Hand-over note after the visit to the municipal utilities' joint purchasing office

Their workshops refurbish meters and can't fill the bench jobs. They want a dual-arm collaborative robot torso: two six-axis arms on a fixed column, one with a screwdriver, one with a depth camera. It drives M3 screws at up to 1.5 Nm into cast housings, beside people and without a fence. The framework tender covers 150 a year.

**Work**
- 5 kg on each arm's flange, tool included.
- At least 750 mm from shoulder joint to last wrist axis.
- Every arm joint at 120°/s or more.
- Castings lie loosely on the bench. The robot finds each hole itself and puts the bit within 0.5 mm of it.
- Two shifts a day, indoors, with metal dust.

**Fit**
- It takes a seated worker's place. The body with its arm mounts, but without arms and hoses, stays within 600 mm wide, 350 mm deep and 1,050 mm above the bench.
- At most 100 kg, for their bench hoist.
- Bench holes: eight M12, at 45 and 105 mm either side of centre, in two rows 210 mm apart.
- Tool flanges to ISO 9409-1-50-4-M6.
- The station gives 48 V DC at 1.5 kW, air at 6 bar, a network and a safety circuit. There is no room for a control cabinet.
- Their feeder drops single M3 screws at bench level, about 530 mm to the robot's right and 240 mm behind its centre.

**Safety**
- One stop halts arms and tool. Stopped arms hold their load without power.
- A trapped person can be freed without restarting the robot.
- The tender cites ISO 10218 and ISO/TS 15066.

**Service**
Their own fitters swap arm joints from a small stock, with no fitting by hand. The tender scores spares and repair time as well as price, so this is a middle-priced product: cost matters, but the cheapest bid doesn't win by itself.

---

## What 5 kg at full stretch asks

The links measure 410 mm from shoulder to elbow and 350 mm to wrist pitch. The wrist adds 106 mm, so the last axis lies 866 mm from the shoulder. With the flange turned outward its face lies 147 mm from wrist pitch (√(106² + 102²)), or 907 mm from the shoulder.

| Axis | Moment of 5 kg at the flange | Rated / peak | Speed |
|---|---|---|---|
| Base | 39 Nm | 121 / 150 Nm | 150°/s |
| Shoulder | 49 N × 0.907 m = 44 Nm | 121 / 150 Nm | 150°/s |
| Elbow | 49 × 0.497 = 24 Nm | 121 / 150 Nm | 180°/s |
| Wrist pitch | 49 × 0.147 = 7 Nm | 14 / 36 Nm | 180°/s |
| Wrist yaw | 49 × 0.102 = 5 Nm | 14 / 36 Nm | 180°/s |
| Tool roll | 49 N × the load's offset | 14 / 36 Nm | 180°/s |

The arm's own weight brings the shoulder to an estimated 117 Nm, still to be tested. That load sizes the large joints.

## Four choices that shape the body

| Choice | Taken | Rejected, and why |
|---|---|---|
| Joint sizes | Two modules: large for base, shoulder and elbow, small for the wrist | One size everywhere. Its gear, main bearing, motor, brake and encoder rings weigh 2.26 kg against 0.54 kg. Three in the wrist add 5.2 kg at 0.76 m or more: 38 Nm on a shoulder with 4 Nm to spare. |
| Reducer | Strain-wave, 100:1 | Planetary. Three arcminutes of play at the shoulder move the hand 0.8 mm; we have 0.5 mm. |
| Base axis | Rising outward at 30° | Level. The base joint would then bear the full 117 Nm; tilted, it bears cos 30° of that, about 101 Nm. |
| Controllers | In the torso | In the column. They are 128 mm wide, and so is the inside of the 140 mm tube. |

## One joint, built twice

The flexspline is held and the circular spline drives, so the ratio is 101. The large motor gives 1.6 × 101 × 0.75 = 121 Nm, under the gear's mean limit of 140 Nm. At 180°/s it turns at 3,030 rpm, so it needs about 500 W. The small motor could give 23 Nm, but its gear's mean limit is 14 Nm. A crossed roller bearing takes the tilting load.

Each motor carries a spring-applied brake. The large one holds 2 × 101 = 202 Nm at the output, the small one 50 Nm. Both motor and output have an absolute encoder. In the large joints a block and a gap pad lead the drive board's heat into the housing.

A spigot enters the next socket, 98 mm across on large seams and 59 mm on small ones. Radial spring pins carry the load, and radial screws hold the seam shut. At 150 Nm of torque each of six large pins takes 150 / 0.049 / 6 = 510 N; tilt raises that to about 1.3 kN at the hardest-loaded pin. The pins spring into holes slightly out of line, so each piece is drilled alone and spares still match. They stand unevenly, so a seam fits one way only. An elastic band covers them.

## Column, frame and 303 mm of depth

With both arms stretched forward, 234 Nm tilts the column. A 140 × 6 mm square tube, 397 mm long, leans about 0.05 mrad, or just under 0.05 mm at the hand. Stiffness isn't the problem; room for sockets, switches and cables sets the tube.

Two frame plates stand 142 mm apart, joined by waist, shoulder and neck plates. The controllers reach into their windows from inside, with 60 mm left between the two for wires. Switchgear sits outside on trays. Behind the centre plane lie 79 mm to the frame's face, 5 mm of tray, 58 mm for the deepest unit, the shell at 152 mm and the stop button to 178 mm. In front the chest panel ends at 121 mm and the foot at 125 mm.

## Getting a screw under the bit

The feeder drops a screw into a chamber on the bench. Air blows it through a 6 mm bore, which passes the 5.5 mm head, to jaws under the bit. A cylinder feeds the spindle 50 mm on a 12 mm rail, and the bit ends 6 mm beyond the nose. At 6 bar the through-rod piston gives (10² − 4²) × π/4 × 0.6 = 40 N at most. A sensor confirms the screw in the jaws, and two switches report bit clear and screw at depth. A lens camera with a ring light sits beside the bit; a depth camera looks from the head and another from the left hand.

## Pieces, materials, processes

At 150 robots a year there are 900 of most joint pieces, but only 150 or 300 of most torso pieces.

| Pieces | Material | Process, and what it asks |
|---|---|---|
| Joint housings, upper arms, forearms | A356 | Sand-cast round a core; 2 mm stock at bores and seats |
| Output flanges | 7075-T6 | Turned, drilled |
| Cartridges, carriers, cable tubes, arm bases, tool heads | 6061-T6 | Turned |
| Motor shafts | 42CrMo4 | Turned, hardened, ground |
| Caps; seam bands | PC-ABS; TPU | Injection-moulded; the cap has draft |
| Cap gaskets | Foam | Die-cut, flat |
| Foot, column, column flange | S235 | Cut or sawn, welded; flange faced afterwards |
| Column covers | DC01 | Laser-cut, bent |
| Frame and tool plates | 6061-T6 | Laser-cut, drilled |
| Waist and shoulder plates | 6061-T6 | Milled, because their edges locate the frame |
| Torso shells | ABS, 3 mm | Vacuum-formed; 3° draft, 12 mm edge rounding |
| Chest panel, collars, head, ears | ABS | Printed; no tooling |
| Visor | Acrylic | Laser-cut |

Motors, gears, bearings, brakes, encoders, seals, cameras, spindle, guide, cylinder, controllers and switchgear are bought.

## Wires that twist, hoses that can't

A power pair and a bus cable run from board to board through the hollow joints: 4.5 and 3 mm strands as far as the elbow's board, in 17 mm tubes, then 3 and 2.5 mm ones, in tubes down to 10 mm. Both ends of each twisting span are held, so no plug is pulled. Two 6 mm air hoses need 12 mm side by side, and the lined small tube leaves 9 mm. Tool lines therefore run outside, in a 28 mm conduit strapped to each arm; the screw tube is tied beside the right one.

## Stop, hold, free

The stop button and the safety circuit open both channels of a relay. Tool power goes at once. The arms ramp down, and 0.3 s later drive power and the brakes' only supply open. To free someone, a helper selects a joint behind the column, takes the arm in both hands and treads on a guarded foot switch that opens that brake alone; a button on the column would take a second helper. The switch stands on the floor, on a 3 m lead; the model shows it on the bench. A buffer keeps this working without the station's supply.

## Assembly and swapping a joint

1. Build the motors, then the joints, each tested aside.
2. Join the arms from base joint to tool head; thread and plug the harness; fit all caps but the base joint's.
3. Weld the column and face its flange; set the frame on two dowels; fit the trays.
4. Hang the arms, plug them in and cap the base joints while the torso is open.
5. Close the shells; fit head, tools and conduits, and plug in the foot switch.

For a swap, the fitter takes off caps, unplugs the harness, rolls back the seam bands, removes the screws and drives the pins inward. The rear tray comes out once its shell is off. For the front one the head, neck collar and chest panel must come off first.

## Check against the brief

A fan with a filter, data leads for the tool cameras and safety-rated limits on the joints' travel, speed and force aren't in the model yet, and it can't be released without them.

| Target | Verdict |
|---|---|
| 5 kg per arm | To be tested: an estimated 117 of 121 Nm at the shoulder at full reach. The last 4 Nm are gone once the load's centre moves 80 mm further out |
| Reach 750 mm | Met: 866 mm |
| 120°/s | Met at 150 to 180°/s, except for a fully loaded arm at full reach, which the controller slows. Even there the shoulder's motor has the power for 120°/s: 117 Nm × 2.09 rad/s / 0.75 = 327 W of its 500 W. Whether the 33 Nm left up to its peak bring the arm to that speed is to be tested |
| M3 at 1.5 Nm | Torque met: spindle rated 2 Nm. But nothing in the model keeps a loose casting from turning with the screw: its grip on the bench has to be worked out from the buyer's castings, or the bench needs a stop for them |
| Finds each hole, bit within 0.5 mm | Missed so far: the lens camera beside the bit has no data lead, so the controllers can't see the hole through it. Once the lead is in, the 0.5 mm is to be tested |
| Body 600 × 350 × 1,050 mm | Met: 508 × 303 × about 915 mm |
| 100 kg | Budget 74.4 kg; the pieces add up to an estimated 84 kg. Met either way; to be weighed |
| Bench holes, tool flange, feeder point | Met: eight 13.5 mm holes at ±45 and ±105 mm, rows 210 mm apart; four M6 on a 50 mm circle, 31.5 mm recess; chamber mouth 530 mm to the right and 244 mm behind |
| 48 V, 1.5 kW | Met only with planning: two arms at 15 A draw 1,440 W, and the 24 V converters up to 100 and 150 W more. That leaves the arms 1,250 W at most, so they can't both run at their limit, nor take their 30 A peaks together. How the controllers share it has to be worked out |
| 6 bar air | Met: valves, cylinder and blast chamber are specified for 6 bar |
| No cabinet | Missed in part: the tool cameras' pictures have no lead to the controllers yet, and the station has no room for a computer that could take them. Each of these cameras needs a data lead through its conduit and the column to a controller, as the head camera has one. The controllers fit in the torso, and its 150 W tool converter also feeds the ring light and, through a small 12 V and 5 V converter on the front tray, the tool cameras, which would otherwise need supplies in the station. Their 10 W, the spindle's 90 W and 9 W for valves and sensors make 109 W |
| Stop, hold, release | Provided; timing and contact forces to be tested |
| ISO 10218, ISO/TS 15066 | Not shown: the controllers have safe torque off, but no safety-rated speed and force limits. These and the risk assessment, bit included, must be worked out before it runs without a fence |
| Two shifts, dust | Missed in part: the joints are sealed, but the torso's vents let dust in to the switchgear; life to be tested. In place of the vents a fan must blow in filtered air, which leaves through the shells' gaps, keeps dust out and takes the heat along; its size has to be worked out |
| Joint swap | Two module sizes; repair time to be tested |
| Middle price | Not costed: pieces, tooling, assembly and spares must be priced at 150 a year before the bid |

Three more weak spots stay open. Arm joints have no hard stops, only software limits: on base, shoulder and elbow these must become safety-rated. Fixed stops would cut into the base's full turn, though not into the shoulder's 240° or the elbow's 300°. How the controllers check the limits against both encoders has to be worked out; until then this need is missed. The outside conduits cut the usable joint ranges. Whether the rest covers the bench has to be worked out; if not, the conduits' slack and straps must change. Whoever frees a person has to hold the arm alone while its brake is open. At full reach it bears down with 117 / 0.907 = 129 N; whether one helper can hold that has to be tested.

design.py (build123d, millimetres) builds the pieces and their assembly, and ends with product, the parts list, where each made piece names the folder of its shop programs. Its other words: bodies: what moves as one, the first standing still; joins: how the copies of a body hold; joints: a tree, each at 0 in the pose drawn; stops: copies that meet at the end of a range; couples: gears, screws, belts and cables; cables: drawn only; order: each copy with the way it comes from, and how far; show: about six seconds of the product at work; stands: false if it is held, hung or bolted down; mounted: what a wall, door or bench holds; yearly: how many are made in a year; spec: the ratings, loads, sizes and flows of such a product; drives: what moves each axis; tools: tool points with their payload. Part 1 of 5:

FILE: design.py
"""Dual-arm collaborative robot torso: two six-axis arms on a fixed column, one with a screwdriver, one with a depth camera."""

import functools
import math
from collections import defaultdict, namedtuple

from build123d import *


# ---------------------------------------------------------------- shop standards
PITCH = {2: 0.4, 3: 0.5, 4: 0.7, 5: 0.8, 6: 1, 8: 1.25}
CLEARANCE = {2: 2.4, 3: 3.4, 4: 4.5, 5: 5.5, 6: 6.6, 8: 9, 12: 13.5}
COUNTERSINK, SINK_RUN_OUT = {3: 7.1, 4: 9.4}, 1
COUNTERBORE = (6, 3)  # diameter and depth, for M3
SHALLOW_THREAD = 3.5  # of the M3 holes in the guide block and the depth cameras
LEAD_IN, EDGE_BREAK = 0.5, 0.5
SLIP, PILOT, CLEAR = 0.02, 0.01, 0.1  # off the radius of a spigot, of a pilot that centres the gear or a tool, and of what must not touch
PRESS = 0.02  # on the radius of a pressed seat, twice the tolerance of seat and hub
BEARING_FIT = 0.005  # on the radius of a k5 journal or an H6 seat, off that of a g5 journal or an N7 seat
SPRING_T, TUBE_FLOAT = 1, 0.3  # fitted height of the motor's wave spring, and axial room of the cable tube in its bearing
BEARING_NIP = 0.04  # the fixed bearing's flange stands this far out of its recess, so that the brake clamps it
BOND = 0.025  # glue line
CAST_STOCK = 2
OVERLONG = 25  # raw bodies and cores run on this far past an end
BOARD_T = 1.6

# ---------------------------------------------------------------- arms
SEAM_X, SEAM_Z, SHOULDER_TILT = 225, 640, 30
UPPER_ARM, FOREARM, FOREARM_DROP = 410, 350, 62  # axis to axis; the forearm's centre line lies beyond the elbow seam
POSE = {"left": (-7.5, 11.5, 126, 35, -149, -75), "right": (-131, -12.5, -121, 9, 124.5, -156.5)}
WORK_POSES = ({"left": (10, 20, -12, 21, 34, -47), "right": (-14, 27, -14, 6, 11, -28)}, {"left": (0, 27, -27, 0, 36, 23), "right": (-22, -24, 18, -20, 16, 51)})
AXES = ("base", "shoulder", "elbow", "wrist pitch", "wrist yaw", "tool roll")
RANGE = (180, 120, 150, 180, 175, 360)  # each way from the stretched arm
SPEED = (150, 150, 180, 180, 180, 180)
RATIO = 101  # 100:1 set with the flexspline held and the circular spline driving
EFFICIENCY = 0.75  # of gear and seals
PAYLOAD = 5

SEAM_GAP, BAND_STRETCH = 0.6, 0.02
STUD_ANGLE, STUD_THREAD, BOARD_STUD, CARRIER_ANGLE = 45, 6, 12, 22.5
GASKET_T, GASKET_GAP, GASKET_W = 2, 1.35, 3.2  # closed-cell foam, squeezed by a third
SEAL_GRIP = 0.1  # on the radius of a lip seal's rim, off that of its lip
CAP_DRAFT, CAP_WELL_R = 0.7, 3.5
BRANCH_TAPER = 3
LEADS = {"brake": 0, "motor encoder": 90, "motor": 210, "output encoder": 270}  # where each lead leaves the carrier
READ_HEAD_ARC, READ_HEAD_SCREWS = 76, (-28, 28)
SIGNAL_LEAD, SIGNAL_WINDOW, LEAD_GAP, ENCODER_RISE = 1.6, 8, 1.4, 80  # the window passes a JST GH plug; leads rise beside the board's rim
GEAR_PILOT_L = 2.5
GEAR_DOWEL_ROOM = 0.1  # a dowel only clocks the gear's rings: pilots centre them, and their screws carry the torque
ROTOR_HUB, ROTOR_WEB, ROTOR_RIM = 2, 3, 5  # of the large rotor; the rim is the magnets and their yoke
SEAM_PIN_L, SEAM_PIN_EDGE, SEAM_PIN_HOLE = 12, 1.5, 0.05  # ISO 8748 spring pins: length, diameters from hole to edge, and the drill's oversize within H12
RING_HUB, RING_SCREW, RING_SCREW_ANGLES = (4.5, 3.2), (2, 4), (135, 225)  # wall and height of the output ring's hub
LINER_T, LINER_FLARE, LINER_SLIT, LINER_SPRING = 0.5, 1, 1, 0.08  # the slit liner springs out against the bore by so much
GROMMET_BARB, GROMMET_FLANGE, GROMMET_NECK, GROMMET_KEY_R, GROMMET_SLIT = (0.4, 0.6), 1, 1.3, 1.2, 0.8  # barb: reach and height; neck: its least wall
GRIP_H, STRAND_SQUEEZE, TIE_H = 4.5, 0.3, 2.8  # over the board the harness stands straight so far, is squeezed by so much, and is tied at this height
TIE, TIE_HEAD = (1.8, 0.8), (2.4, 3.2, 3.2)  # width and thickness of the harness's cable ties
TAB_T, TAB_BEND, TAB_W, TAB_FOOT, TAB_GAP = 1, 1, 12.5, 9, 0.4  # the tie tab, and its gap to the board's flat
TAB_BLADE, TAB_WAIST = (7, 6), (5, 2.4)  # width and start of its blade, which the power plug passes; width and height of its waist
TAB_SCREWS, TAB_TIE_Z = [(-6, -3.2), (-6, 3.2)], BOARD_STUD + BOARD_T + TIE_H  # from the face that the harness lies on
TAB_H = TAB_TIE_Z + 3
HEAT_BLOCK, HEAT_BLOCK_AT, HEAT_SCREWS, HEAT_PAD_T = (13, 30, 10), (-32, 7), [(-30.5, -1), (-30.5, 17.5)], 2.4  # under the large bridge
PLUG_TAIL, PLUG_PEGS = 4, (1.7, 2.5, 7.2)  # the power sockets' pins lie behind their leads; Molex Nano-Fit pegs: size, pitch, way from the pins
BAND_GROOVE = (1.2, 0.3)


class Module:
    """One size of joint. z runs from the output seam to the cap, and the branch points along +x."""

    def __init__(self, **sizes):
        self.__dict__.update(sizes)
        self.rated = min(round(self.motor_torque * RATIO * EFFICIENCY), self.gear_limit)  # what motor and gear both bear without a pause
        self.band_r = self.r - self.band_t
        self.band_bore_r = round(self.band_r * (1 - BAND_STRETCH), 1)
        self.pin_z = -SEAM_PIN_EDGE * self.seam_pin
        self.spigot_l = -2 * self.pin_z
        self.socket_l = self.spigot_l + 1
        self.spline_z = self.flange_t
        self.bearing_z = self.spline_z + self.spline_t
        self.brim_z = self.bearing_z + self.bearing_t
        self.plate_z = self.brim_z + self.brim_t
        self.foot_z = self.plate_z + self.plate_t
        self.seat_z = self.foot_z + self.foot_t
        self.sleeve_z = self.seat_z + self.seat_t
        self.front_z = self.foot_z - LEAD_IN - self.motor_bearing[2]
        self.spring_z = self.front_z - SPRING_T
        self.shaft_seal_z = self.spring_z - 1.5
        self.stator_z = self.foot_z + 1
        self.stack_z = self.stator_z + self.winding_l
        self.wall_z = self.stator_z + self.stator_l + 1.5
        self.brake_z = self.wall_z + self.fixed_bearing[2] + 1.5
        self.rear_z = self.brake_z + 1 - self.fixed_bearing[2]
        self.motor_ring_z = self.brake_z + self.brake_l + 1
        self.carrier_z = self.motor_ring_z + self.ring_t + 0.5 + self.head_t
        self.deck_z = self.brake_z + self.carrier_l
        self.output_ring_z = self.deck_z + self.head_t + 0.5
        self.tube_end_z = self.output_ring_z + self.ring_t + RING_HUB[1]
        self.tube_seal_z = self.spline_z - self.tube_seal[2]
        self.board_z = self.deck_z + BOARD_STUD
        self.boss_z = self.board_z + BOARD_T + self.cap_stud
        self.branch = Pos(self.branch_x, 0, self.branch_z) * Rot(0, 90, 0)
        self.rim = Plane(Pos(0, 0, self.rim_z) * Rot(0, -self.slant, 0))


LARGE = Module(
    name="Large", r=58, wall=4, branch_x=72, branch_z=73, blend=5, rim_z=120, slant=17, length=148, cap_edge=6, cap_wall=2.5, band_w=11, band_t=2, chevron=(45, 62, 90),
    spigot_r=49, pocket_r=42.5, pocket_z=-2, track_r=51, lip_w=5, seam_screw=(4, 14), screws=8, dowel=3, seam_pin=4, pin_angles=(10, 80, 125, 190, 260, 325),  # seam
    gear="size 25", gear_r=55, flange_t=7, spline_r=42.5, spline_t=12, pitch_r=31.75, bearing_t=18, race_r=46, brim_t=3,  # gear
    outer_r=51, outer_screw=(4, 35), inner_r=38.5, inner_screw=(4, 35), plate_t=3, foot_t=4, seat_t=12,  # bolt circles
    motor="85 mm 48 V 500 W", stator_r=42.5, gap_r=30.5, stator_l=27, winding_l=4.5, rotor_r=17, can_r=45.5,  # motor: 16 kPa on a gap of 60 by 18, wound for 0.16 N m/A
    motor_bearing=(30, 42, 7, "6806"), tube_bearing=(20, 27, 4, "6704"), shaft_seal=(40, 5), tube_seal=(28, 35, 4), preload=60, hub_r=25, shaft_bore=23, tube=(22, 17),
    fixed_bearing=(30, 42, 7, "F6806", 45, 1.5),  # with its flange; it takes the wave generator's thrust, 120 N at peak torque
    brake="2 Nm 24 V", brake_r=32, brake_l=15, brake_bolt_r=28.5, brake_screw=(3, 20), ring_r=24.5, ring_t=4, head_t=3, bits=20,
    carrier_l=29, carrier_bore_r=37.5, carrier_screw=(3, 35), stud_r=41.5, cap_stud=16, board_r=50,
    motor_lead=(3.5, 34.5, 5), phase_wire=1.6, motor_window=(30.2, 13), lead_r=29, harness=(4.5, 3), tube_plug_r=37, branch_plug=(21, 8),
    motor_socket=(-42, 0), motor_plug_h=17, brake_socket=(37, -12), encoder_socket=(13, 36),  # on top of the board
    motor_torque=1.6, gear_limit=140, peak=150,  # N m; the gear's limit is its highest mean torque, the peak is the drive's current limit
    grams=dict(spline=205, flexspline=110, generator=170, outer=380, inner=400, stator=480, rotor=185, brake=230, disc=30, ring=18, output_ring=55))
SMALL = Module(
    name="Small", r=40, wall=4, branch_x=55, branch_z=51, blend=4, rim_z=86, slant=13, length=110, cap_edge=4, cap_wall=2, band_w=9, band_t=1.5, chevron=(34, 35, 61),
    spigot_r=29.5, pocket_r=25, pocket_z=-2, track_r=31, lip_w=4, seam_screw=(3, 14), screws=6, dowel=2, seam_pin=3, pin_angles=(13, 107, 167, 287),  # seam
    gear="size 14", gear_r=35, flange_t=5, spline_r=25, spline_t=7, pitch_r=17.8, bearing_t=13, race_r=28.5, brim_t=2,  # gear
    outer_r=32, outer_screw=(3, 25), inner_r=22, inner_screw=(3, 20), plate_t=2.5, foot_t=2.5, seat_t=9,  # bolt circles
    motor="50 mm 48 V 120 W", stator_r=25, gap_r=15, stator_l=16, winding_l=4, rotor_r=12, can_r=28,  # motor
    motor_bearing=(20, 27, 4, "6704"), tube_bearing=(12, 18, 4, "6701"), shaft_seal=(26, 3), tube_seal=(18, 24, 3), preload=25, hub_r=16, shaft_bore=14, tube=(13, 10),
    fixed_bearing=(20, 27, 4, "F6704", 28.5, 0.8),  # with its flange; it takes the wave generator's thrust, 52 N at peak torque
    brake="0.5 Nm 24 V", brake_r=18.5, brake_l=11.5, brake_bolt_r=16.3, brake_screw=(2, 16), ring_r=14, ring_t=3, head_t=2.5, bits=19,
    carrier_l=24, carrier_bore_r=22, carrier_screw=(3, 30), stud_r=25, cap_stud=12, board_r=33,
    motor_lead=(2.2, 20.1, 3), phase_wire=1, motor_window=(16.2, 11), lead_r=17.5, harness=(3, 2.5), tube_plug_r=25, branch_plug=(11.5, 6.5),
    motor_socket=(-26, 0), motor_plug_h=13, brake_socket=(22.5, -5), encoder_socket=(9.5, 21.5),  # on top of the board
    motor_torque=0.3, gear_limit=14, peak=36,
    grams=dict(spline=45, flexspline=37, generator=24, outer=122, inner=125, stator=90, rotor=18, brake=50, disc=8, ring=6, output_ring=17))
MODULES = (LARGE, LARGE, LARGE, SMALL, SMALL, SMALL)
SPANS = (LARGE, LARGE, SMALL, SMALL, SMALL, SMALL)  # the size of the harness in each joint's tube
WRIST_SOCKET = (17, 20)  # Molex Nano-Fit on the large board, behind its 5 A fuse
WRIST_LINE = (8, 1, 0.5)  # fine line round the small housings: below the rim, width, depth
CHEVRON_TIP_R = 14  # the same line in a V on each housing's back; chevron gives its half width, and the heights of tip and ends

UPPER_ARM_R, FLARE_L = 44, 75
UPPER_ARM_L = UPPER_ARM - 2 * LARGE.branch_x
FOREARM_END = FOREARM - SMALL.branch_x
BEND_X = 68  # the forearm bends about a line this far out
BEND_ROWS = [(0, 68, 58), (15, 67, 57.5), (30, 64.5, 56), (45, 61, 53.5), (60, 57, 50.5), (75, 53, 47)]  # angle, reach, radius
TAPER_ROWS = [(68, 43.5), (80, 42), (93, 40.8), (107, 40.1), (120, 40)]  # x, radius
BASE_L, BASE_FLOOR, BASE_PILOT, BASE_BORE, BASE_BOLT_R, BASE_DOWEL = 78, 12, (40, 4), 28, 36, 6
BASE_TAB_R = 19  # the harness is tied this far from the axis, behind the shoulder plate
COLLAR_TOP, COLLAR_R, COLLAR_EDGE, COLLAR_BOLT_R = 12, (68, 72), 4, 65

# Tool flange: ISO 9409-1-50-4-M6
HEAD_L, FLANGE_Z, FLANGE_R, FLANGE_BOLT_R, FLANGE_RECESS, FLANGE_DOWEL = 41, 51, 31.5, 25, (31.5, 6), 6
TOOL_PILOT = (20, 8, 5)  # shank, its length, and the height of the head that enters the recess
HEAD_FLOOR, BUTTON_Z, BUTTON_ANGLE, LIGHT_Z, LIGHT_D, LIGHT_LENS = 39, 20, -129, 34, 3, (10, 3.4, 0.5)
TOOL_BOARD_R, TOOL_STUD_R, TOOL_STUD, TOOL_PLUG_Y, TOOL_LEAD_R = 26, 20, 6, 6, 15
CLIP_POST, CLIP_EYE, CLIP_W, CLIP_T = 16, (6, 2.8), 6, 1  # each strand's clip: its post, and its eye beside and over the post's top
ROLL_LOOP = [(0, 22), (17, 22), (TOOL_STUD_R + CLIP_EYE[0], 8), (TOOL_STUD_R + CLIP_EYE[0], -18), (0, -TOOL_PLUG_Y)]  # slack that winds with the tool roll, then clip and plug

# ---------------------------------------------------------------- column and frame
FOOT, FOOT_T, FOOT_CORNER, FOOT_BOLTS = 250, 20, 12, [(x, y) for x in (-105, -45, 45, 105) for y in (-105, 105)]
FOOT_FITTING_X, FOOT_BORE = 102, 80
VALVE, VALVE_Y, VALVE_SCREWS, VALVE_FITTING_L = (52, 28, 32), 102, (-19, 19), 8
VALVE_PORTS = {"lift": (180, -6), "feed": (180, 6), "blast": (90, 6), "supply": (0, 0)}  # the way each looks, and its place along that side
BLAST_CHAMBER, BLAST_BORE, BLAST_AT = (30, 24, 50), 4, (-530, 210)  # on the bench, where the station's feeder drops its screws
BLAST_SCREWS = (-10, 10)  # the station's two M4 hold the chamber on the bench
COLUMN, COLUMN_WALL, COLUMN_R, COLUMN_TOP = 140, 6, 12, 417
COLUMN_FLANGE, COLUMN_FLANGE_BORE, WAIST_T, WAIST_BORE = (200, 150, 19), 100, 20, 40
WAIST_Z, WAIST_BOLT_X, WAIST_PIN = COLUMN_TOP + COLUMN_FLANGE[2], 88, 8
WAIST_BOLTS = [(s * WAIST_BOLT_X, y) for s in (1, -1) for y in (-50, -17, 17, 50)]
WAIST_SCREWS, WAIST_DOWELS = (-75, -25, 25, 75), (-50, 50)
FRAME_W = 142  # between the frame plates
FRAME_DOWEL_HOLE, FRAME_SLOT_L = BASE_DOWEL + 0.03, BASE_DOWEL + 1  # a frame plate slips over each pair of dowels with one hole and one slot
COVER_W, COVER_T, COVER_BEND, COVER_GAP, COVER_Z = 156, 1.5, 2, 1, (28, 412)
COVER_SCREWS = [(x, z) for x in (-49, 49) for z in (80, 331)]
SOCKET_Z = {"Supply socket": 130, "Safety socket": 180, "Tool outlet": 230, "Release socket": 355}
RELEASE_Z, BUTTON_THREAD, SWITCH_DEPTH = {"Joint selector": 300}, (22, 1.5), 36  # on the column's back, out of the arms' fall
PEDAL, PEDAL_AT = (170, 120, 110), (510, 200)  # the foot switch that frees a joint; it stands on the floor, and is drawn on the bench
FRAME_T, FRAME_Z, FRAME_HIP_Z, SHOULDER_PLATE, NECK_PLATE = 8, (WAIST_Z + 1, 682), 480, (136, 15), (140, 10)
SHOULDER_SCREWS, SHOULDER_DOWELS, NECK_SCREWS = (-52, 0, 52), (-26, 26), (-55, 55)
FRAME_STUDS, TRAY_STUDS, WAIST_STUDS = [(-55, 660), (55, 660)], [(-55, 535), (55, 535)], [(-39, 446), (39, 446)]
SHELL_STUD, REAR_STUD = 30, 70  # the rear bay is the deep one, and holds the switchgear
STOP_Z, STOP_BLOCK, STOP_NUT = 660, (40, 30, 41), 5  # the contact block ends 49 behind the shell's face
CONTROLLER, CONTROLLER_Z, CONTROLLER_FOOT, WINDOW_GAP = (180, 47, 128), 536, 2, 3
CONTROLLER_SCREWS = [(-82, 515), (82, 515), (-24, 590), (24, 590)]
TRAY, TRAY_SCREWS = (216, 166, 5), [(x, CONTROLLER_Z + z) for x in (-101, 101) for z in (-71, 0, 71)]
UNIT_X, UNIT_Z, UNIT_LUG, SPEAKER_PITCH = 50, 482, (6, 16, 4), 60  # a lug: its hole's way from the case, width, thickness
Unit = namedtuple("Unit", "tray size at turn ribs")  # size: between the lugs, across, and over the tray; at: as seen from that tray's side
UNITS = {"Converter": Unit("front", (72, 44, 16), (UNIT_X, UNIT_Z), 0, 8), "Tool converter": Unit("front", (72, 58, 16), (-UNIT_X, UNIT_Z), 0, 10),
         "Camera converter": Unit("front", (52, 44, 16), (-64, 578), 90, 4),
         "Contactor": Unit("rear", (72, 50, 58), (UNIT_X, UNIT_Z), 0, 2), "Fuse block": Unit("rear", (72, 50, 38), (-UNIT_X, UNIT_Z), 0, 4),
         "Buffer": Unit("rear", (84, 56, 56), (-64, 562), 90, 1)}
RELAY, RELAY_X = (100, 45, 115), 42  # it stands upright on its rail
BRACKET, BRACKET_Z, BRACKET_SCREWS, BRACKET_SCREW_Z = (70, 60, 30, 5), 511, (-26, 26), 18  # length, shelf, leg, wall
HAT_RAIL, HAT_RAIL_L, HAT_RAIL_Y, HAT_RAIL_SCREWS = (35, 27, 7.5, 1), 50, 34, (-12.5, 12.5)  # EN 60715 TH 35-7.5: brim, crown, height, wall
CABLE_HOLE_X, CABLE_ROWS, CABLE_HOLE_D, GROMMET_WALL = 130, (490, 572), 30, 3
RESISTOR, RESISTOR_Z, RESISTOR_SCREWS = (150, 60, 30), 638, (-65, 65)
FRAME_Y = FRAME_W / 2 + FRAME_T
BAY_Y, TRAY_STUD = FRAME_Y - CONTROLLER_FOOT - CONTROLLER[1] / 2, SHELL_STUD - TRAY[2]  # the controllers' middle

# ---------------------------------------------------------------- covers
SHELL_T, SHELL_ROUND, SHELL_DRAFT, SHELL_CROWN, SHELL_GAP = 3, 12, 3, 8, 1
SHELL_Y, REAR_Y = FRAME_Y + SHELL_STUD + SHELL_T, FRAME_Y + REAR_STUD + SHELL_T  # depths
SHELL_OUTLINE = [(69, 398), (208, 434), (204, 546), (135, 693), (100, 701)]  # one side, where the shells meet
GUSSET_OUTLINE, GUSSET_Y = [(140, 465), (211, 432), (246, 572), (140, 511)], 45
NECK_OPENING, NOTCH_CORNER = (132, 52), 5
VENTS = (9, 10, 4, 40, (485, 605))  # count, pitch, width, length, heights
PANEL_W, PANEL_Z, PANEL_PROUD, PANEL_CORNER, PANEL_EDGE, HOOD_BACK = 200, (518, 720), 9, 14, 5, 80
GRILLE_Z, GRILLE_PITCH, GRILLE_W, GRILLE_H = 554, 7.5, 2, (6, 11, 19, 14, 27, 14, 19, 11, 6)
PANEL_PEGS, PEG_D = [(-30, 528), (30, 528)], 10
NECK_COLLAR, NECK_COLLAR_CORNER, NECK_COLLAR_EDGE = (172, 140, 33), 45, 24
NECK_STUDS = [(x, y) for x in (-52, 52) for y in (-17, 17)]
NECK_STUD = PANEL_Z[1] - SHELL_T - FRAME_Z[1]
CHEEK_X, CHEEK_T, CHEEK_W, CHEEK_SCREWS = 31, 15, 26, (-7, 7)
HEAD, HEAD_CORNER, HEAD_BACK_EDGE, HEAD_PITCH, FACE_AT = (166, 92, 128), 38, 28, 50, (0, -80, 799)
FACE_T, FACE_LIP, PIVOT_DEPTH, EAR_R, EAR_X, EAR_T, EAR_WELL = 4, 12, 54, 25, 94, 5, 10
VISOR, VISOR_Y, EYE, EYE_Y = (140, 26, 2), -8, (84, 17), 24
CAMERA, CAMERA_SCREWS = (90, 25, 25), (-22.5, 22.5)
CAMERA_VENTS = ((-17, 6, 4, 2.2, 4, 9), (17, 6, 4, 2.2, 4, 9), (0, 3, 15, 7, 1.5, 19))  # each row: middle, count, pitch, width, height, distance from the back
CAMERA_PANEL, TRIPOD_SOCKET = (62, 11, 0.5), (6.35, 1.27, 5)  # the sunk field round the vents, with the 1/4-20 socket in its middle
USB_SHELL, USB_GRIP, USB_AT = (8.3, 2.5, 6.5), (12, 6.5, 18), (CAMERA[0] / 2, 0, -16)  # USB type C, in the camera's end
USB_ANGLED = 10  # how far the head's angled plug stands out
CAMERA_POSTS, FACE_SCREWS, CAMERA_BAR = [(-38, -19), (38, -19)], (-30, 30), (88, 34, 3)  # the posts stand under the camera, clear of its plug

# ---------------------------------------------------------------- tools, measured from the middle of the flange
TOOL_T = 10
FITTING_THREAD, CONDUIT_D = (25, 1.5), 28
DRIVER_PLATE = [(-36, 36), (36, 36), (100, -10), (100, -26), (72, -58), (12, -58), (12, -96), (-36, -96)]
DRIVER_FITTING, DRIVER_AT, CYLINDER_AT = (-12, -72), (113, -43), (90, -22)
UPRIGHT_X, UPRIGHT_SCREWS, NOSE_SCREWS, NOSE_DOWELS = 58, (-50, -16), (-25, -15), (-33.5, -6.5)
UPRIGHT = [(-8, -10), (-58, -10), (-58, -42), (-98, -42), (-98, -74), (-58, -74), (-58, -162), (-38, -162), (-38, -184), (-2, -184), (-2, -168), (-8, -162)]
LENS_AT, LENS_CAMERA, LENS_CAMERA_Z, LENS_CAMERA_SCREWS = (43.5, -83), 29, -44, (-93, -73)
LENS, RING_LIGHT, RING_LIGHT_Z, RING_LIGHT_SCREWS = (38, 74), (92, 46, 15), -162, (-53, -45)
RAIL, RAIL_Z, RAIL_PITCH, BLOCK, BLOCK_PITCH = (12, 8, 150), -14, 25, (27, 13, 45), 20  # 12 mm miniature guide
SADDLE_Z, SADDLE_T, CARRIAGE_W, CARRIAGE_L, STROKE, SADDLE_SCREWS, SADDLE_DOWELS = -48, 8, 40, 56, 50, (-9, 9), (-16, 16)
TOOL_DOWEL, DATUM_PIN, RAIL_PINS, BLOCK_PINS = (4, 12), (3, 8), (-32, -156), (-12, 12)  # rail and block are pushed against their datum pins
TOOL_SLOT = (TOOL_DOWEL[0] + 1, TOOL_DOWEL[0] + 0.03)  # saddle and nose arm take their second dowel in a slot that points at the first
CYLINDER_NOSE, ROD_END, ROD_THREAD = 12, -28, 12  # ISO 6432, bore 10: BF 12, WF 16, AM 12
TAIL_NUT = (10, 30)  # on the rod's upper end
COUPLING_D, COUPLING_THREAD, NUT_M4 = 10, 6, 3.2
DRIVER_R, DRIVER_TOP, DRIVER_BOLT_R, DRIVER_PILOT, BIT_TIP, NOSE_TIP = 18.5, 215, 18, 20, -198, -242
DRIVER_SWITCH, DRIVER_SWITCH_AT = (4, 7, 22), (-38, 143)  # the reversing slide: angle and height
NOSE_Z, STOP_SCREW_AT, STOP_SCREW_L = -184, (87, -22), 50
NOSE_SHANK, NOSE_NUT = (12, 1, 7), (18, 6)  # the shank's thread, its pitch and its height over the arm; ISO 4035 nut: flats and height
FEED_TUBE, FEED_BORE, AIR_FITTING_L = 9, 6, 18  # an M3 screw's head is 5.5 across
TUBE_SOCKET, TUBE_THREAD, TUBE_NUT, INLET_L = 12, (12, 1, 7), (14, 13), 44  # the feed tube's depth in each socket, the socket's thread, its nut, and the nose's inlet
SWITCH, SWITCH_BAND, SWITCH_ANGLE, SWITCH_Z = (5, 20), (8, 0.4), 200, (28, 64)  # the cylinder's switches: screw at depth, bit clear of the inlet
SCREW_SENSOR, SCREW_SENSOR_AT = (4, 0.5, 22), (97, -229)  # M4 x 0.5; it looks at the screw in the jaws: angle and height
RAIL_STOP, CARRIAGE_HOLES = (20, 6, 11), (-18, 0, 18)
CAMERA_PLATE = [(-44, 36), (36, 36), (86, -12), (86, -56), (52, -70), (-10, -70), (-10, -36), (-44, -36)]
CAMERA_FITTING, TOOL_CAMERA_AT = (61, -34), (18, -60)
STRAP_T, STRAP_REACH = 1.5, 20
TUBE_LOOP_R, TUBE_LOOP_ANGLE, TUBE_TIE = FEED_TUBE / 2 + 0.5, -30, 2  # the feed tube's loops on the right forearm's straps, and the thickness of its ties
STRAPS = {"left": ((243, 135), (125, 225), (265, 250)), "right": ((243, 345), (105, 0), (210, 0))}  # place and angle: upper arm, then forearm

UP, DOWN = (0, 0, 1), (0, 0, -1)
BASED = (Align.CENTER, Align.CENTER, Align.MIN)
HEAD_FRAME = Pos(FACE_AT) * Rot(90 + HEAD_PITCH, 0, 0)
VALVE_FRAME = Pos(0, VALVE_Y, FOOT_T)


# ================================================================ helpers
def polar(r, angle, z=0):
    return Vector(r * math.cos(math.radians(angle)), r * math.sin(math.radians(angle)), z)


def around(count, start=0):
    return [start + k * 360 / count for k in range(count)]


def chamfered(points):
    """An outline whose corners (r, z, c) are broken by c."""
    out = []
    for k, (r, z, *c) in enumerate(points):
        for other in (points[k - 1], points[(k + 1) % len(points)]) if c else [None]:
            step = (Vector(*other[:2]) - Vector(r, z)).normalized() * c[0] if c else Vector()
            out.append((r + step.X, z + step.Y))
    return out


def outline(points, plane=Plane.XY, corner=0):
    with BuildSketch(plane) as sketch:
        Polygon(*points, align=None)
        if corner:
            fillet(sketch.vertices(), corner)
    return sketch.sketch


def turn(points, at=Location(), mode=Mode.ADD):
    """Revolves an (r, z) outline about the z axis of at."""
    revolve(at * outline(chamfered(points), Plane.XZ), at.z_axis, mode=mode)


def ring(r0, r1, z0, z1, c=0.3):
    return [(r0, z0, c), (r1, z0, c), (r1, z1, c), (r0, z1, c)]


def disc(r, z0, z1):
    return [(0, z0), (r, z0), (r, z1), (0, z1)]


def turned(points, holes=()):
    with BuildPart() as part:
        turn(points)
        drill(holes)
    return part.part


Bore = namedtuple("Bore", "at along d depth tap tap_depth pitch sink ream head", defaults=(0, 0, 0, 0, 0, ()))


def plain(at, along, d, depth, sink=0):
    return Bore(Vector(at), Vector(along), d, depth, sink=sink)


def counterbored(at, along, depth):
    """For an M3 cap screw whose head lies flush."""
    return Bore(Vector(at), Vector(along), CLEARANCE[3], depth, head=COUNTERBORE)


def tapped(at, along, m, depth, pitch=None):
    """The drill goes three pitches deeper than the thread."""
    pitch = pitch or PITCH[m]
    return Bore(Vector(at), Vector(along), round((m - pitch) * 20) / 20, depth + 3 * pitch, m, depth, pitch)


def reamed(at, along, d, depth, spare=1):
    """The drill goes spare deeper than the reamer."""
    return Bore(Vector(at), Vector(along), d - (0.2 if d < 13 else 0.25), depth + spare, ream=d, tap_depth=depth)


def drill(holes):
    cutters = []
    for hole in holes:
        r, mouth = hole.d / 2, (hole.tap or hole.ream or hole.d) / 2
        side = [(hole.sink / 2 + SINK_RUN_OUT, -SINK_RUN_OUT), (r, hole.sink / 2 - r)] if hole.sink else [(mouth, 0)]
        if hole.head:
            side = [(hole.head[0] / 2, 0), (hole.head[0] / 2, hole.head[1]), (r, hole.head[1])]
        if mouth > r:
            side += [(mouth, hole.tap_depth), (r, hole.tap_depth)]
        with BuildPart(mode=Mode.PRIVATE) as cutter:
            turn([(0, side[0][1]), *side, (r, hole.depth), (0, hole.depth + 0.6 * r)], Plane(hole.at, z_dir=hole.along).location)
        cutters.append(cutter.part)
    if cutters:
        add(cutters, mode=Mode.SUBTRACT)


def radial(frame, r, angle, z):
    """A point on a cylinder about the frame's axis, and the way inward."""
    spot = frame * Rot(0, 0, angle) * Pos(r, 0, z) * Rot(0, -90, 0)
    return spot.position, spot.z_axis.direction


def seam_angles(j):
    return around(j.screws, 180 / j.screws)


def pin_holes(j, frame, r, wall):
    """Drilled through, in each piece alone: a coiled pin springs into holes that are 0.1 out of line. The pins stand unevenly, so that a seam goes together one way only."""
    return [plain(*radial(frame, r, a, j.pin_z), j.seam_pin + SEAM_PIN_HOLE, wall + 0.5) for a in j.pin_angles]


def socket_holes(j, frame=Location()):
    m, wall = j.seam_screw[0], j.band_r - j.spigot_r
    return [*(plain(*radial(frame, j.band_r, a, -j.band_w / 2), CLEARANCE[m], wall + 0.5, COUNTERSINK[m]) for a in seam_angles(j)), *pin_holes(j, frame, j.band_r, wall)]


def spigot_holes(j, frame=Location()):
    wall = j.spigot_r - j.pocket_r
    return [*(tapped(*radial(frame, j.spigot_r, a, -j.band_w / 2), j.seam_screw[0], wall + 1.6) for a in seam_angles(j)), *pin_holes(j, frame, j.spigot_r, wall)]


def socket_cuts(j, frame=Location()):
    """Machines a cast socket: end face, bore and the seat of the band."""
    turn([(0, -j.socket_l), (j.spigot_r, -j.socket_l), (j.spigot_r, 0, LEAD_IN), (j.band_r, 0), (j.band_r, -j.band_w), (j.r + 14, -j.band_w), (j.r + 14, 2 * OVERLONG), (0, 2 * OVERLONG)], frame, Mode.SUBTRACT)


def spigot_cuts(j, frame=Location()):
    """Machines a cast spigot: end face, pilot and shoulder."""
    turn([(0, -j.spigot_l), (j.spigot_r - SLIP, -j.spigot_l, LEAD_IN), (j.spigot_r - SLIP, 0), (j.r + 5, 0), (j.r + 5, -2 * OVERLONG), (0, -2 * OVERLONG)], frame, Mode.SUBTRACT)


# ================================================================ joint module: made pieces
def chevron_cut(j):
    """The V on a housing's back. Its outer flank runs out along the pattern's draw"""
    (_, width, depth), (half, tip, end), back = WRIST_LINE, j.chevron, -j.r - 1
    with BuildSketch(Plane.YZ) as inside:
        with BuildLine():
            line = FilletPolyline((-half, end), (0, tip), (half, end), radius=CHEVRON_TIP_R)
            Polyline((half, end), (half, j.length), (-half, j.length), (-half, end))
        make_face()
    floor = [(-math.sqrt((j.r - depth) ** 2 - at.X ** 2), at.Y) for at in (line @ (k / 16) for k in range(8, 17))]
    (x, z), (_, top) = floor[0], floor[-1]
    with BuildPart() as cut:
        with BuildSketch(Plane.XZ):
            with BuildLine():
                Spline(floor)
                Polyline(floor[-1], (back, top), (back, z - width), (x, z - width), floor[0])
            make_face()
        extrude(amount=j.r, both=True)
        extrude(inside.sketch, amount=back - 1, dir=(1, 0, 0), mode=Mode.SUBTRACT)
    return cut.part


@functools.cache
def housing_skin(j):
    """Barrel and branch with their blend, before the ends are cut."""
    taper, root = math.tan(math.radians(BRANCH_TAPER)), j.branch_x - j.band_w
    with BuildPart() as skin:
        turn(disc(j.r, -OVERLONG, j.length + OVERLONG), Rot(0, 0, 180))
        turn([(0, -j.branch_x), (j.r - root * taper, -j.branch_x), (j.r + (j.band_w + OVERLONG) * taper, OVERLONG), (0, OVERLONG)], j.branch)
        fillet([e for e in skin.edges() if e.geom_type not in (GeomType.LINE, GeomType.CIRCLE)], j.blend)
        add(chevron_cut(j), mode=Mode.SUBTRACT)
        below, width, depth = WRIST_LINE
        if j is SMALL:
            with BuildPart(mode=Mode.SUBTRACT):
                turn(ring(j.r - depth, j.r + 1, 0, j.length))
                with Locations(j.rim.offset(-below) * Pos(-j.r + 4, 0, 0)):
                    Box(2 * j.r, 3 * j.r, width, mode=Mode.INTERSECT)
    return skin.part


@functools.cache
def housing_room(j):
    """The hollow as cast. The barrel's wall runs on inside the branch as far as the gear's seat."""
    bore, land = j.gear_r - CAST_STOCK, j.spigot_r - CAST_STOCK
    throat, inside, wide = j.can_r + 1.2, j.r - j.wall, j.r - j.wall - 2.5
    with BuildPart() as room:
        turn([(0, -j.branch_x), (wide - 1, -j.branch_x), (wide, -j.band_w - 12), (land, -j.band_w - 3), (land, OVERLONG), (0, OVERLONG)], j.branch)
        turn(disc(j.r, 0, j.sleeve_z), Rot(0, 0, 180), Mode.SUBTRACT)
        turn([(0, -OVERLONG), (bore, -OVERLONG), (bore, j.seat_z - CAST_STOCK, 2), (throat, j.seat_z - CAST_STOCK), (throat, j.sleeve_z), (inside, j.sleeve_z, 2),
              (inside, j.length + OVERLONG), (0, j.length + OVERLONG)], Rot(0, 0, 180))
    return room.part


def housing_holes(j):
    return [*(tapped(polar(j.outer_r, a, j.seat_z), UP, j.outer_screw[0], j.seat_t - 3.2) for a in seam_angles(j)),
            reamed(polar(j.outer_r, 180, j.seat_z), UP, j.dowel, 2 * j.dowel + 2, 0.05), *socket_holes(j, j.branch)]


def make_housing(j):
    with BuildPart() as housing:
        add(housing_skin(j))
        add(housing_room(j), mode=Mode.SUBTRACT)
        split(bisect_by=j.rim, keep=Keep.BOTTOM)
        turn([(0, j.seat_z), (j.gear_r, j.seat_z), (j.gear_r, SEAM_GAP, LEAD_IN), (j.r + 5, SEAM_GAP), (j.r + 5, -2 * OVERLONG), (0, -2 * OVERLONG)], mode=Mode.SUBTRACT)
        socket_cuts(j, j.branch)
        drill(housing_holes(j))
    return housing.part


def stud_places(j, z=0):
    return [polar(j.stud_r, a, z) for a in around(4, STUD_ANGLE)]


def cap_dome(j, inset):
    low = j.rim_z - j.r * math.tan(math.radians(j.slant))
    lean = math.tan(math.radians(CAP_DRAFT))
    with BuildPart() as dome:
        turn([(0, low - 10), (j.r - inset + 10 * lean, low - 10), (j.r - inset - (j.length - inset - low) * lean, j.length - inset), (0, j.length - inset)])
        fillet(dome.edges().filter_by(GeomType.CIRCLE).sort_by(Axis.Z)[-1], j.cap_edge - inset)
    return dome.part


def cap_room(j):
    """The inside of the cap, with a boss over each stud."""
    with BuildPart() as room:
        add(cap_dome(j, j.cap_wall))
        for at in stud_places(j):
            turn([(0, j.boss_z), (CAP_WELL_R + 1.5, j.boss_z, 0.4), (CAP_WELL_R + 1.7, j.length), (0, j.length)], Pos(at), Mode.SUBTRACT)
    return room.part


def make_cap(j):
    seat, hole = j.boss_z + j.cap_wall, CLEARANCE[3] / 2
    with BuildPart() as cap:
        add(cap_dome(j, 0))
        add(cap_room(j), mode=Mode.SUBTRACT)
        split(bisect_by=j.rim.offset(GASKET_GAP), keep=Keep.TOP)
        for at in stud_places(j):
            turn([(0, j.boss_z), (hole, j.boss_z), (hole + 0.05, seat), (CAP_WELL_R - 0.15, seat), (CAP_WELL_R, j.length), (0, j.length)], Pos(at), Mode.SUBTRACT)
    return cap.part


def make_cap_gasket(j):
    stretch = 1 / math.cos(math.radians(j.slant))
    with BuildPart() as gasket:
        with BuildSketch():
            Ellipse((j.r - 0.6) * stretch, j.r - 0.6)
            Ellipse((j.r - 0.6 - GASKET_W) * stretch, j.r - 0.6 - GASKET_W, mode=Mode.SUBTRACT)
        extrude(amount=GASKET_T)
    return gasket.part


def make_seam_band(j):
    """Its bore is smaller than its seat, so that it grips."""
    with BuildPart() as band:
        turn([(j.band_bore_r, -j.band_w + 0.1), (j.r, -j.band_w + 0.1), (j.r, -0.1), (j.band_bore_r, -0.1)])
        fillet(band.edges().filter_by(GeomType.CIRCLE).group_by(SortBy.RADIUS)[-1], 0.6)
        width, depth = BAND_GROOVE
        turn([(j.r - depth, -j.band_w / 2), (j.r + depth, width - j.band_w / 2), (j.r + depth, -width - j.band_w / 2)], mode=Mode.SUBTRACT)
    return band.part


def tube_seat_r(j):
    return j.tube_bearing[0] / 2


def flange_profile(j):
    pilot, bore, seal, top = j.spigot_r - SLIP, tube_seat_r(j) + BOND, j.tube_seal[1] / 2, j.spline_z + 1.5
    return [(bore, j.pocket_z, LEAD_IN), (j.pocket_r, j.pocket_z), (j.pocket_r, -j.spigot_l, LEAD_IN), (pilot, -j.spigot_l, LEAD_IN), (pilot, 0), (j.track_r, 0),
            (j.track_r, top, 1), (j.spline_r, top, LEAD_IN), (j.spline_r, j.spline_z), (seal, j.spline_z, LEAD_IN), (seal, j.tube_seal_z), (bore, j.tube_seal_z, 0.3)]


def inner_dowel_at(j, z):
    return polar(j.inner_r, 180 / j.screws + 180, z)


def flange_holes(j):
    through = j.spline_z - j.pocket_z + 0.5
    return [*(plain(polar(j.inner_r, a, j.spline_z), DOWN, CLEARANCE[j.inner_screw[0]], through) for a in around(j.screws)),
            reamed(inner_dowel_at(j, j.spline_z), DOWN, j.dowel, through), *spigot_holes(j)]


def make_output_flange(j):
    return turned(flange_profile(j), flange_holes(j))


def tube_shoulder_z(j):
    return j.deck_z - 1 - j.tube_bearing[2] - TUBE_FLOAT


def tube_profile(j):
    """Bonded in the flange. Bearing and encoder ring slide on the other end, so that the joint opens again."""
    outside, bore, root, seat, shoulder = j.tube[0] / 2, j.tube[1] / 2, tube_seat_r(j), tube_seat_r(j) - BEARING_FIT, tube_shoulder_z(j)
    return [(bore, j.pocket_z, 0.3), (root, j.pocket_z, 0.3), (root, j.tube_seal_z), (outside, j.tube_seal_z), (outside, shoulder), (seat, shoulder), (seat, j.tube_end_z, 0.3), (bore, j.tube_end_z, 0.3)]


def make_cable_tube(j):
    return turned(tube_profile(j))


def shaft_seats(j):
    """Radius, start and end of each step of the motor shaft. The rear journal ends short, so that the brake's hub shuts the inner ring against its shoulder."""
    journal, width, stack_end = j.motor_bearing[0] / 2 + BEARING_FIT, j.motor_bearing[2], j.stator_z + j.stator_l - j.winding_l
    shoulder, hub_seat = j.motor_bearing[0] / 2 + 1.2, j.motor_bearing[0] / 2 - 0.5 + PRESS
    ends = {"nose": (j.tube_seal[0] / 2, j.spline_z + 1), "generator": (hub_seat, j.bearing_z - 1), "front": (journal, j.front_z + width), "front shoulder": (shoulder, j.stack_z - 1),
            "rotor": (j.rotor_r - BOND, stack_end + 1), "collar": (j.rotor_r + 1.5, stack_end + 3), "rear shoulder": (shoulder, j.rear_z), "rear": (journal, j.rear_z + width - 0.3),
            "brake": (hub_seat, j.motor_ring_z), "encoder": (hub_seat - 0.5, j.motor_ring_z + j.ring_t)}
    starts = [j.tube_seal_z + 0.5] + [end for _, end in ends.values()]
    return {name: (r, start, end) for (name, (r, end)), start in zip(ends.items(), starts)}


def shaft_profile(j):
    seats, bore, collar = list(shaft_seats(j).values()), j.shaft_bore / 2, shaft_seats(j)["collar"]
    side = [point for r, start, end in seats for point in (((r, start, 0.2), (r, end)) if start < collar[1] else ((r, start), (r, end, 0.2)))]
    return [(bore, seats[0][1], 0.3), *side, (bore, seats[-1][2], 0.3)]


def make_motor_shaft(j):
    return turned(shaft_profile(j))


def stack_holes(j, z, depth):
    """Through everything that is clamped on the housing's seat."""
    return [*(plain(polar(j.outer_r, a, z), UP, CLEARANCE[j.outer_screw[0]], depth + 0.5) for a in seam_angles(j)), plain(polar(j.outer_r, 180, z), UP, j.dowel + GEAR_DOWEL_ROOM, depth + 0.5)]


def adapter_profile(j):
    """Its rim is centred in the gear bore, and its spigot centres the cartridge. The front bearing floats in it on the wave spring."""
    bore, seal, lip = j.motor_bearing[1] / 2 + BEARING_FIT, j.shaft_seal[0] / 2, j.motor_bearing[1] / 2 - 1.5
    seal_z, rim, spigot, top = j.shaft_seal_z, j.gear_r - PILOT, j.stator_r + BOND - PILOT, j.foot_z + GEAR_PILOT_L
    nose = seal_z - j.shaft_seal[1] - 0.5
    return [(lip, seal_z), (seal, seal_z), (seal, nose, LEAD_IN), (j.hub_r, nose, LEAD_IN), (j.hub_r, j.plate_z), (rim, j.plate_z, 0.3), (rim, j.foot_z, LEAD_IN),
            (spigot, j.foot_z), (spigot, top, 0.3), (j.stator_r - 2, top, 0.3), (j.stator_r - 2, j.foot_z), (bore, j.foot_z, LEAD_IN), (bore, j.spring_z), (lip, j.spring_z)]


def adapter_holes(j):
    return stack_holes(j, j.plate_z, j.plate_t)


def make_adapter_plate(j):
    return turned(adapter_profile(j), adapter_holes(j))


def cartridge_profile(j):
    """The fixed bearing's flange lies in a recess of the end wall, under the brake."""
    _, outside, _, _, flange, flange_t = j.fixed_bearing
    bore, seat, recess, top = j.stator_r + BOND, outside / 2 + BEARING_FIT, flange / 2 + 0.3, j.brake_z + 1
    stack_end, floor = j.stator_z + j.stator_l - j.winding_l, top - flange_t + BEARING_NIP
    return [(bore, j.foot_z, LEAD_IN), (j.gear_r - CLEAR, j.foot_z, 0.3), (j.gear_r - CLEAR, j.seat_z, LEAD_IN), (j.can_r, j.seat_z), (j.can_r, j.brake_z, LEAD_IN),
            (j.carrier_bore_r - SLIP, j.brake_z), (j.carrier_bore_r - SLIP, top, 0.3), (recess, top, 0.3), (recess, floor), (seat, floor, 0.3), (seat, j.wall_z, LEAD_IN),
            (j.stator_r - 3, j.wall_z), (j.stator_r - 3, stack_end), (bore, stack_end)]


def brake_angles():
    return around(3, 30)


def cartridge_holes(j):
    wall = j.brake_z + 1 - j.wall_z
    return [*stack_holes(j, j.foot_z, j.foot_t), *(tapped(polar(j.stud_r, a, j.brake_z), DOWN, j.carrier_screw[0], 7) for a in around(4, CARRIER_ANGLE)),
            *(tapped(polar(j.brake_bolt_r, a, j.brake_z + 1), DOWN, j.brake_screw[0], wall + 1) for a in brake_angles()),
            plain(polar(j.motor_lead[1], LEADS["motor"], j.brake_z + 1), DOWN, j.motor_lead[2], wall + 0.3)]


def make_motor_cartridge(j):
    return turned(cartridge_profile(j), cartridge_holes(j))


def carrier_profile(j):
    seat, floor = j.tube_bearing[1] / 2 - BEARING_FIT, j.deck_z - 1
    return [(j.carrier_bore_r, j.brake_z, LEAD_IN), (j.can_r, j.brake_z, 0.3), (j.can_r, j.deck_z, LEAD_IN), (seat - 1, j.deck_z), (seat - 1, floor), (seat, floor),
            (seat, j.carrier_z, 0.3), (j.carrier_bore_r, j.carrier_z)]


def read_head_screws(j, lead, z):
    return [polar(j.lead_r, LEADS[lead] + a, z) for a in READ_HEAD_SCREWS]


def carrier_holes(j):
    wall = j.deck_z - j.carrier_z
    return [*(plain(polar(j.stud_r, a, j.deck_z), DOWN, CLEARANCE[3], j.carrier_l + 0.5) for a in around(4, CARRIER_ANGLE)),
            *(tapped(at, DOWN, 3, STUD_THREAD + 1) for at in stud_places(j, j.deck_z)),
            *(tapped(at, DOWN, 2, wall + 1) for lead in ("motor encoder", "output encoder") for at in read_head_screws(j, lead, j.deck_z)),
            *(plain(polar(j.lead_r, LEADS[lead], j.deck_z), DOWN, SIGNAL_WINDOW, wall + 0.3) for lead in ("brake", "motor encoder")),
            plain(polar(j.motor_window[0], LEADS["motor"], j.deck_z), DOWN, j.motor_window[1], wall + 0.3),
            *tab_holes(branch_tab(j)), *(tapped((*at, j.deck_z), DOWN, 3, wall + 1) for at in HEAT_SCREWS if j is LARGE)]


def make_encoder_carrier(j):
    return turned(carrier_profile(j), carrier_holes(j))


def heat_block_sketch():
    with BuildSketch() as sketch:
        with Locations(HEAT_BLOCK_AT):
            RectangleRounded(*HEAT_BLOCK[:2], 2)
    return sketch.sketch


def heat_block_holes():
    return [counterbored((*at, HEAT_BLOCK[2]), DOWN, HEAT_BLOCK[2] + 0.5) for at in HEAT_SCREWS]


def make_heat_block():
    """Takes the bridge's heat through a gap pad down to the carrier and the housing."""
    return plate(heat_block_sketch(), HEAT_BLOCK[2], heat_block_holes())


def board_flat(j):
    """The harness passes this flat on its way to the branch."""
    return j.can_r + 1


def make_drive_board(j):
    (size, pitch, ahead), (x, y) = PLUG_PEGS, WRIST_SOCKET if j is LARGE else j.branch_plug
    nano_fits = [Pos(x - PLUG_TAIL, y)] + [Pos(0, j.tube_plug_r + PLUG_TAIL) * Rot(0, 0, -90)] * (j is SMALL)
    with BuildPart() as board:
        with BuildSketch():
            Circle(j.board_r)
            split(bisect_by=Plane.YZ.offset(board_flat(j)), keep=Keep.BOTTOM)
            Circle(j.tube[1] / 2, mode=Mode.SUBTRACT)
            with Locations((j.tube[1] / 2, 0)):
                Circle(GROMMET_KEY_R, mode=Mode.SUBTRACT)
            with Locations(*stud_places(j)):
                Circle(1.6, mode=Mode.SUBTRACT)
            with Locations(*nano_fits), Locations((ahead, pitch / 2), (ahead, -pitch / 2)):
                Circle(size / 2, mode=Mode.SUBTRACT)
        extrude(amount=BOARD_T)
    return board.part


def strand(j, k):
    """How far the power pair (k = 0) and the bus cable (k = 1) lie beside the axis."""
    return (1, -1)[k] * (j.harness[1 - k] / 2 + 0.1)


def neck_r(span):
    return sum(span.harness) / 2 + GROMMET_NECK


def grommet_body(j, span):
    hole, neck, (barb, low), flange, top = j.tube[1] / 2, neck_r(span), GROMMET_BARB, BOARD_T + GROMMET_FLANGE, BOARD_T + GRIP_H
    with BuildPart() as body:
        turn([(0, -low), (hole - 0.1, -low), (hole + barb, 0), (hole, 0), (hole, BOARD_T), (hole + GROMMET_FLANGE, BOARD_T), (hole + GROMMET_FLANGE, flange, 0.3), (neck + 0.1, flange), (neck, top), (0, top)])
        turn(disc(GROMMET_KEY_R, 0, flange), Pos(hole, 0, 0))
    return body.part

def make_harness_grommet(j, span):
    """Keyed in j's board. A tie shuts its slit neck on two strands of span's size, so that neither twist nor pull reaches the plugs."""
    low, top = -GROMMET_BARB[1], BOARD_T + GRIP_H
    with BuildPart() as grommet:
        add(grommet_body(j, span))
        for k, size in enumerate(span.harness):
            bore = (size - STRAND_SQUEEZE) / 2
            turn([(0, low), (bore + 0.1, low), (bore, top), (0, top)], Pos(0, strand(span, k), 0), Mode.SUBTRACT)
        half = GROMMET_SLIT / 2
        extrude(outline([(-half - 0.1, low), (half + 0.1, low), (half, top), (-half, top)], Plane.XZ.offset(-strand(span, 0))), amount=j.tube[1], dir=(0, -1, 0), mode=Mode.SUBTRACT)
    return grommet.part


def branch_tab(j):
    return Pos(board_flat(j) + TAB_GAP + TAB_T, 0, j.deck_z)


def tab_holes(at):
    seats = [at * Pos(spot) for spot in TAB_SCREWS]
    return [tapped(seat.position, -seat.z_axis.direction, 2, 6) for seat in seats]


def tab_notches():
    """What is cut away beside the blade; x runs up the tab."""
    with BuildSketch() as notches:
        for width, start, length in ((*TAB_BLADE, TAB_H), (TAB_WAIST[0], TAB_TIE_Z - TAB_WAIST[1] / 2, TAB_WAIST[1])):
            with Locations((start, width / 2), (start, -width / 2 - TAB_W)):
                Rectangle(length, TAB_W, align=Align.MIN)
    return notches.sketch


def make_tie_tab():
    """The harness is tied to its face at x = 0; the tie lies in its waist."""
    with BuildPart() as tab:
        with BuildSketch(Plane.XZ) as section:
            Polygon((-TAB_FOOT, 0), (0, 0), (0, TAB_H), (-TAB_T, TAB_H), (-TAB_T, TAB_T), (-TAB_FOOT, TAB_T), align=None)
            for corner, r in (((0, 0), TAB_BEND + TAB_T), ((-TAB_T, TAB_T), TAB_BEND)):
                fillet(section.vertices().sort_by_distance(corner)[0], r)
        extrude(amount=TAB_W / 2, both=True)
        extrude(Plane.ZY * tab_notches(), amount=TAB_T, mode=Mode.SUBTRACT)
        drill([plain(at, UP, CLEARANCE[2], TAB_T) for at in TAB_SCREWS])
    return tab.part


# ================================================================ joint module: bought pieces, teeth and rollers not drawn
def make_circular_spline(j):
    holes = [plain(polar(j.inner_r, a, j.spline_z), UP, CLEARANCE[j.inner_screw[0]], j.spline_t) for a in around(j.screws)]
    return turned(ring(j.pitch_r + 0.2, j.spline_r - PILOT, j.spline_z, j.bearing_z), holes + [plain(inner_dowel_at(j, j.spline_z), UP, j.dowel + GEAR_DOWEL_ROOM, j.spline_t)])


def make_flexspline(j):
    inside, edge = j.pitch_r - 0.6, j.gear_r - PILOT
    return turned([(inside, j.spline_z + 0.5), (j.pitch_r, j.spline_z + 0.5), (j.pitch_r, j.brim_z, 0.5), (edge, j.brim_z), (edge, j.plate_z, 0.3), (j.race_r, j.plate_z),
                   (j.race_r, j.brim_z + 0.6), (inside, j.brim_z + 0.6, 0.8)], stack_holes(j, j.brim_z, j.brim_t))


def make_wave_generator(j):
    r, start, end = shaft_seats(j)["generator"]
    return turned(ring(r - PRESS, j.pitch_r - 0.65, start, end))


def make_outer_race(j):
    return turned(ring(j.race_r, j.gear_r - PILOT, j.bearing_z, j.brim_z), stack_holes(j, j.bearing_z, j.bearing_t))


def inner_race_holes(j):
    return [tapped(polar(j.inner_r, a, j.bearing_z), UP, j.inner_screw[0], j.bearing_t - 1) for a in around(j.screws)]


def make_inner_race(j):
    """Its collar centres the circular spline, and the flange's dowel runs on into it."""
    bore, outside, collar, top = j.pitch_r + 1, j.race_r - 0.05, j.bearing_z - GEAR_PILOT_L, j.brim_z - 1
    return turned([(bore, j.bearing_z, 0.3), (j.spline_r, j.bearing_z), (j.spline_r, collar, LEAD_IN), (outside, collar, 0.3), (outside, top, 0.3), (bore, top, 0.3)],
                  inner_race_holes(j) + [plain(inner_dowel_at(j, j.bearing_z), UP, j.dowel + GEAR_DOWEL_ROOM, 2 * j.dowel + 2)])


def make_stator(j):
    start, end, stack_end = j.stator_z, j.stator_z + j.stator_l, j.stator_z + j.stator_l - j.winding_l
    inner, outer = j.gap_r + 1, j.stator_r - 3.5
    return turned([(inner, start, 1), (outer, start, 1), (outer, j.stack_z), (j.stator_r, j.stack_z), (j.stator_r, stack_end, 0.3), (outer, stack_end), (outer, end, 0.5), (inner, end, 1),
                   (inner, stack_end), (j.gap_r, stack_end), (j.gap_r, j.stack_z), (inner, j.stack_z)])


def make_rotor(j):
    """The large one is recessed from both ends, down to a web between hub and rim."""
    (_, start, end), outside = shaft_seats(j)["rotor"], j.gap_r - 0.5
    with BuildPart() as rotor:
        turn(ring(j.rotor_r, outside, start, end))
        if j is LARGE:
            depth = (end - start - ROTOR_WEB) / 2
            for face in (start, end):
                turn(ring(j.rotor_r + ROTOR_HUB, outside - ROTOR_RIM, face - depth, face + depth), mode=Mode.SUBTRACT)
    return rotor.part


def make_bearing_ring(size, outer):
    bore, outside, width, _, *flange = size
    section, play = (outside - bore) / 2, 0.05 * outer
    land, ball, low, high = bore / 2 + 0.42 * section + play, 0.28 * section, 0.3 * width - play, 0.7 * width + play
    seat = (outside if outer else bore) / 2
    end = [(flange[0] / 2, width), (flange[0] / 2, width - flange[1]), (seat, width - flange[1])] if flange and outer else [(seat, width, 0.3)]
    return turned([(seat, 0, 0.3), (land, 0, 0.3), (land, low), (land + ball, low), (land + ball, high), (land, high), (land, width, 0.3), *end])


def seal(shaft_r, bore_r, width):
    web, shaft_r, bore_r = (shaft_r + bore_r) / 2, shaft_r - SEAL_GRIP, bore_r + SEAL_GRIP
    return turned([(shaft_r, 0.6), (web - 0.6, 0), (bore_r, 0), (bore_r, width, 0.3), (web + 0.6, width), (web + 0.6, 1), (web - 0.4, 1), (web - 0.4, width - 0.5), (shaft_r, width - 0.5)])


def make_lip_seal(j):
    return seal(j.track_r, j.gear_r, j.lip_w)


def make_shaft_seal(j):
    return seal(j.motor_bearing[0] / 2, j.shaft_seal[0] / 2, j.shaft_seal[1])


def make_tube_seal(j):
    """Sits in the output flange and runs on the shaft's nose: it keeps the grease out of the hollow shaft and off the brake."""
    return seal(j.tube_seal[0] / 2, j.tube_seal[1] / 2, j.tube_seal[2])


def make_wave_spring(j):
    outside = j.motor_bearing[1] / 2 - 0.2
    return turned(ring(outside - j.motor_bearing[2] / 3, outside, 0, SPRING_T, 0.1))


def brake_slot(j):
    """Bore, outside radius, start and end of the room for the brake's disc."""
    return shaft_seats(j)["brake"][0] + 2, j.brake_bolt_r - j.brake_screw[0] / 2 - 0.8, j.brake_z + 2.5, j.brake_z + 5


def make_brake_body(j):
    """Its mounting face clamps the fixed bearing's outer ring, and its centring recess clears the inner one."""
    bore, slot, start, end = brake_slot(j)
    face, top, recess = j.brake_z + 1, j.brake_z + j.brake_l, j.fixed_bearing[1] / 2 - 1
    return turned([(bore, face + 0.5), (recess, face + 0.5), (recess, face), (j.brake_r, face), (j.brake_r, top, 0.3), (bore, top), (bore, end), (slot, end), (slot, start), (bore, start)],
                  [plain(polar(j.brake_bolt_r, a, top), DOWN, CLEARANCE[j.brake_screw[0]], j.brake_l) for a in brake_angles()])


def make_brake_disc(j):
    bore, slot, start, end = brake_slot(j)
    r, hub = shaft_seats(j)["brake"][0] - PRESS, bore - 0.5
    return turned([(r, j.brake_z + 1, 0.3), (hub, j.brake_z + 1), (hub, start + 0.1), (slot - 0.4, start + 0.1), (slot - 0.4, end - 0.1), (hub, end - 0.1), (hub, end + 4), (r, end + 4)])


def make_motor_encoder_ring(j):
    return turned(ring(shaft_seats(j)["encoder"][0] - PRESS, j.ring_r, 0, j.ring_t))


def ring_screws(j):
    return [tapped(*radial(Location(), tube_seat_r(j) + RING_HUB[0], a, j.ring_t + RING_HUB[1] / 2), RING_SCREW[0], RING_HUB[0] + 0.2) for a in RING_SCREW_ANGLES]
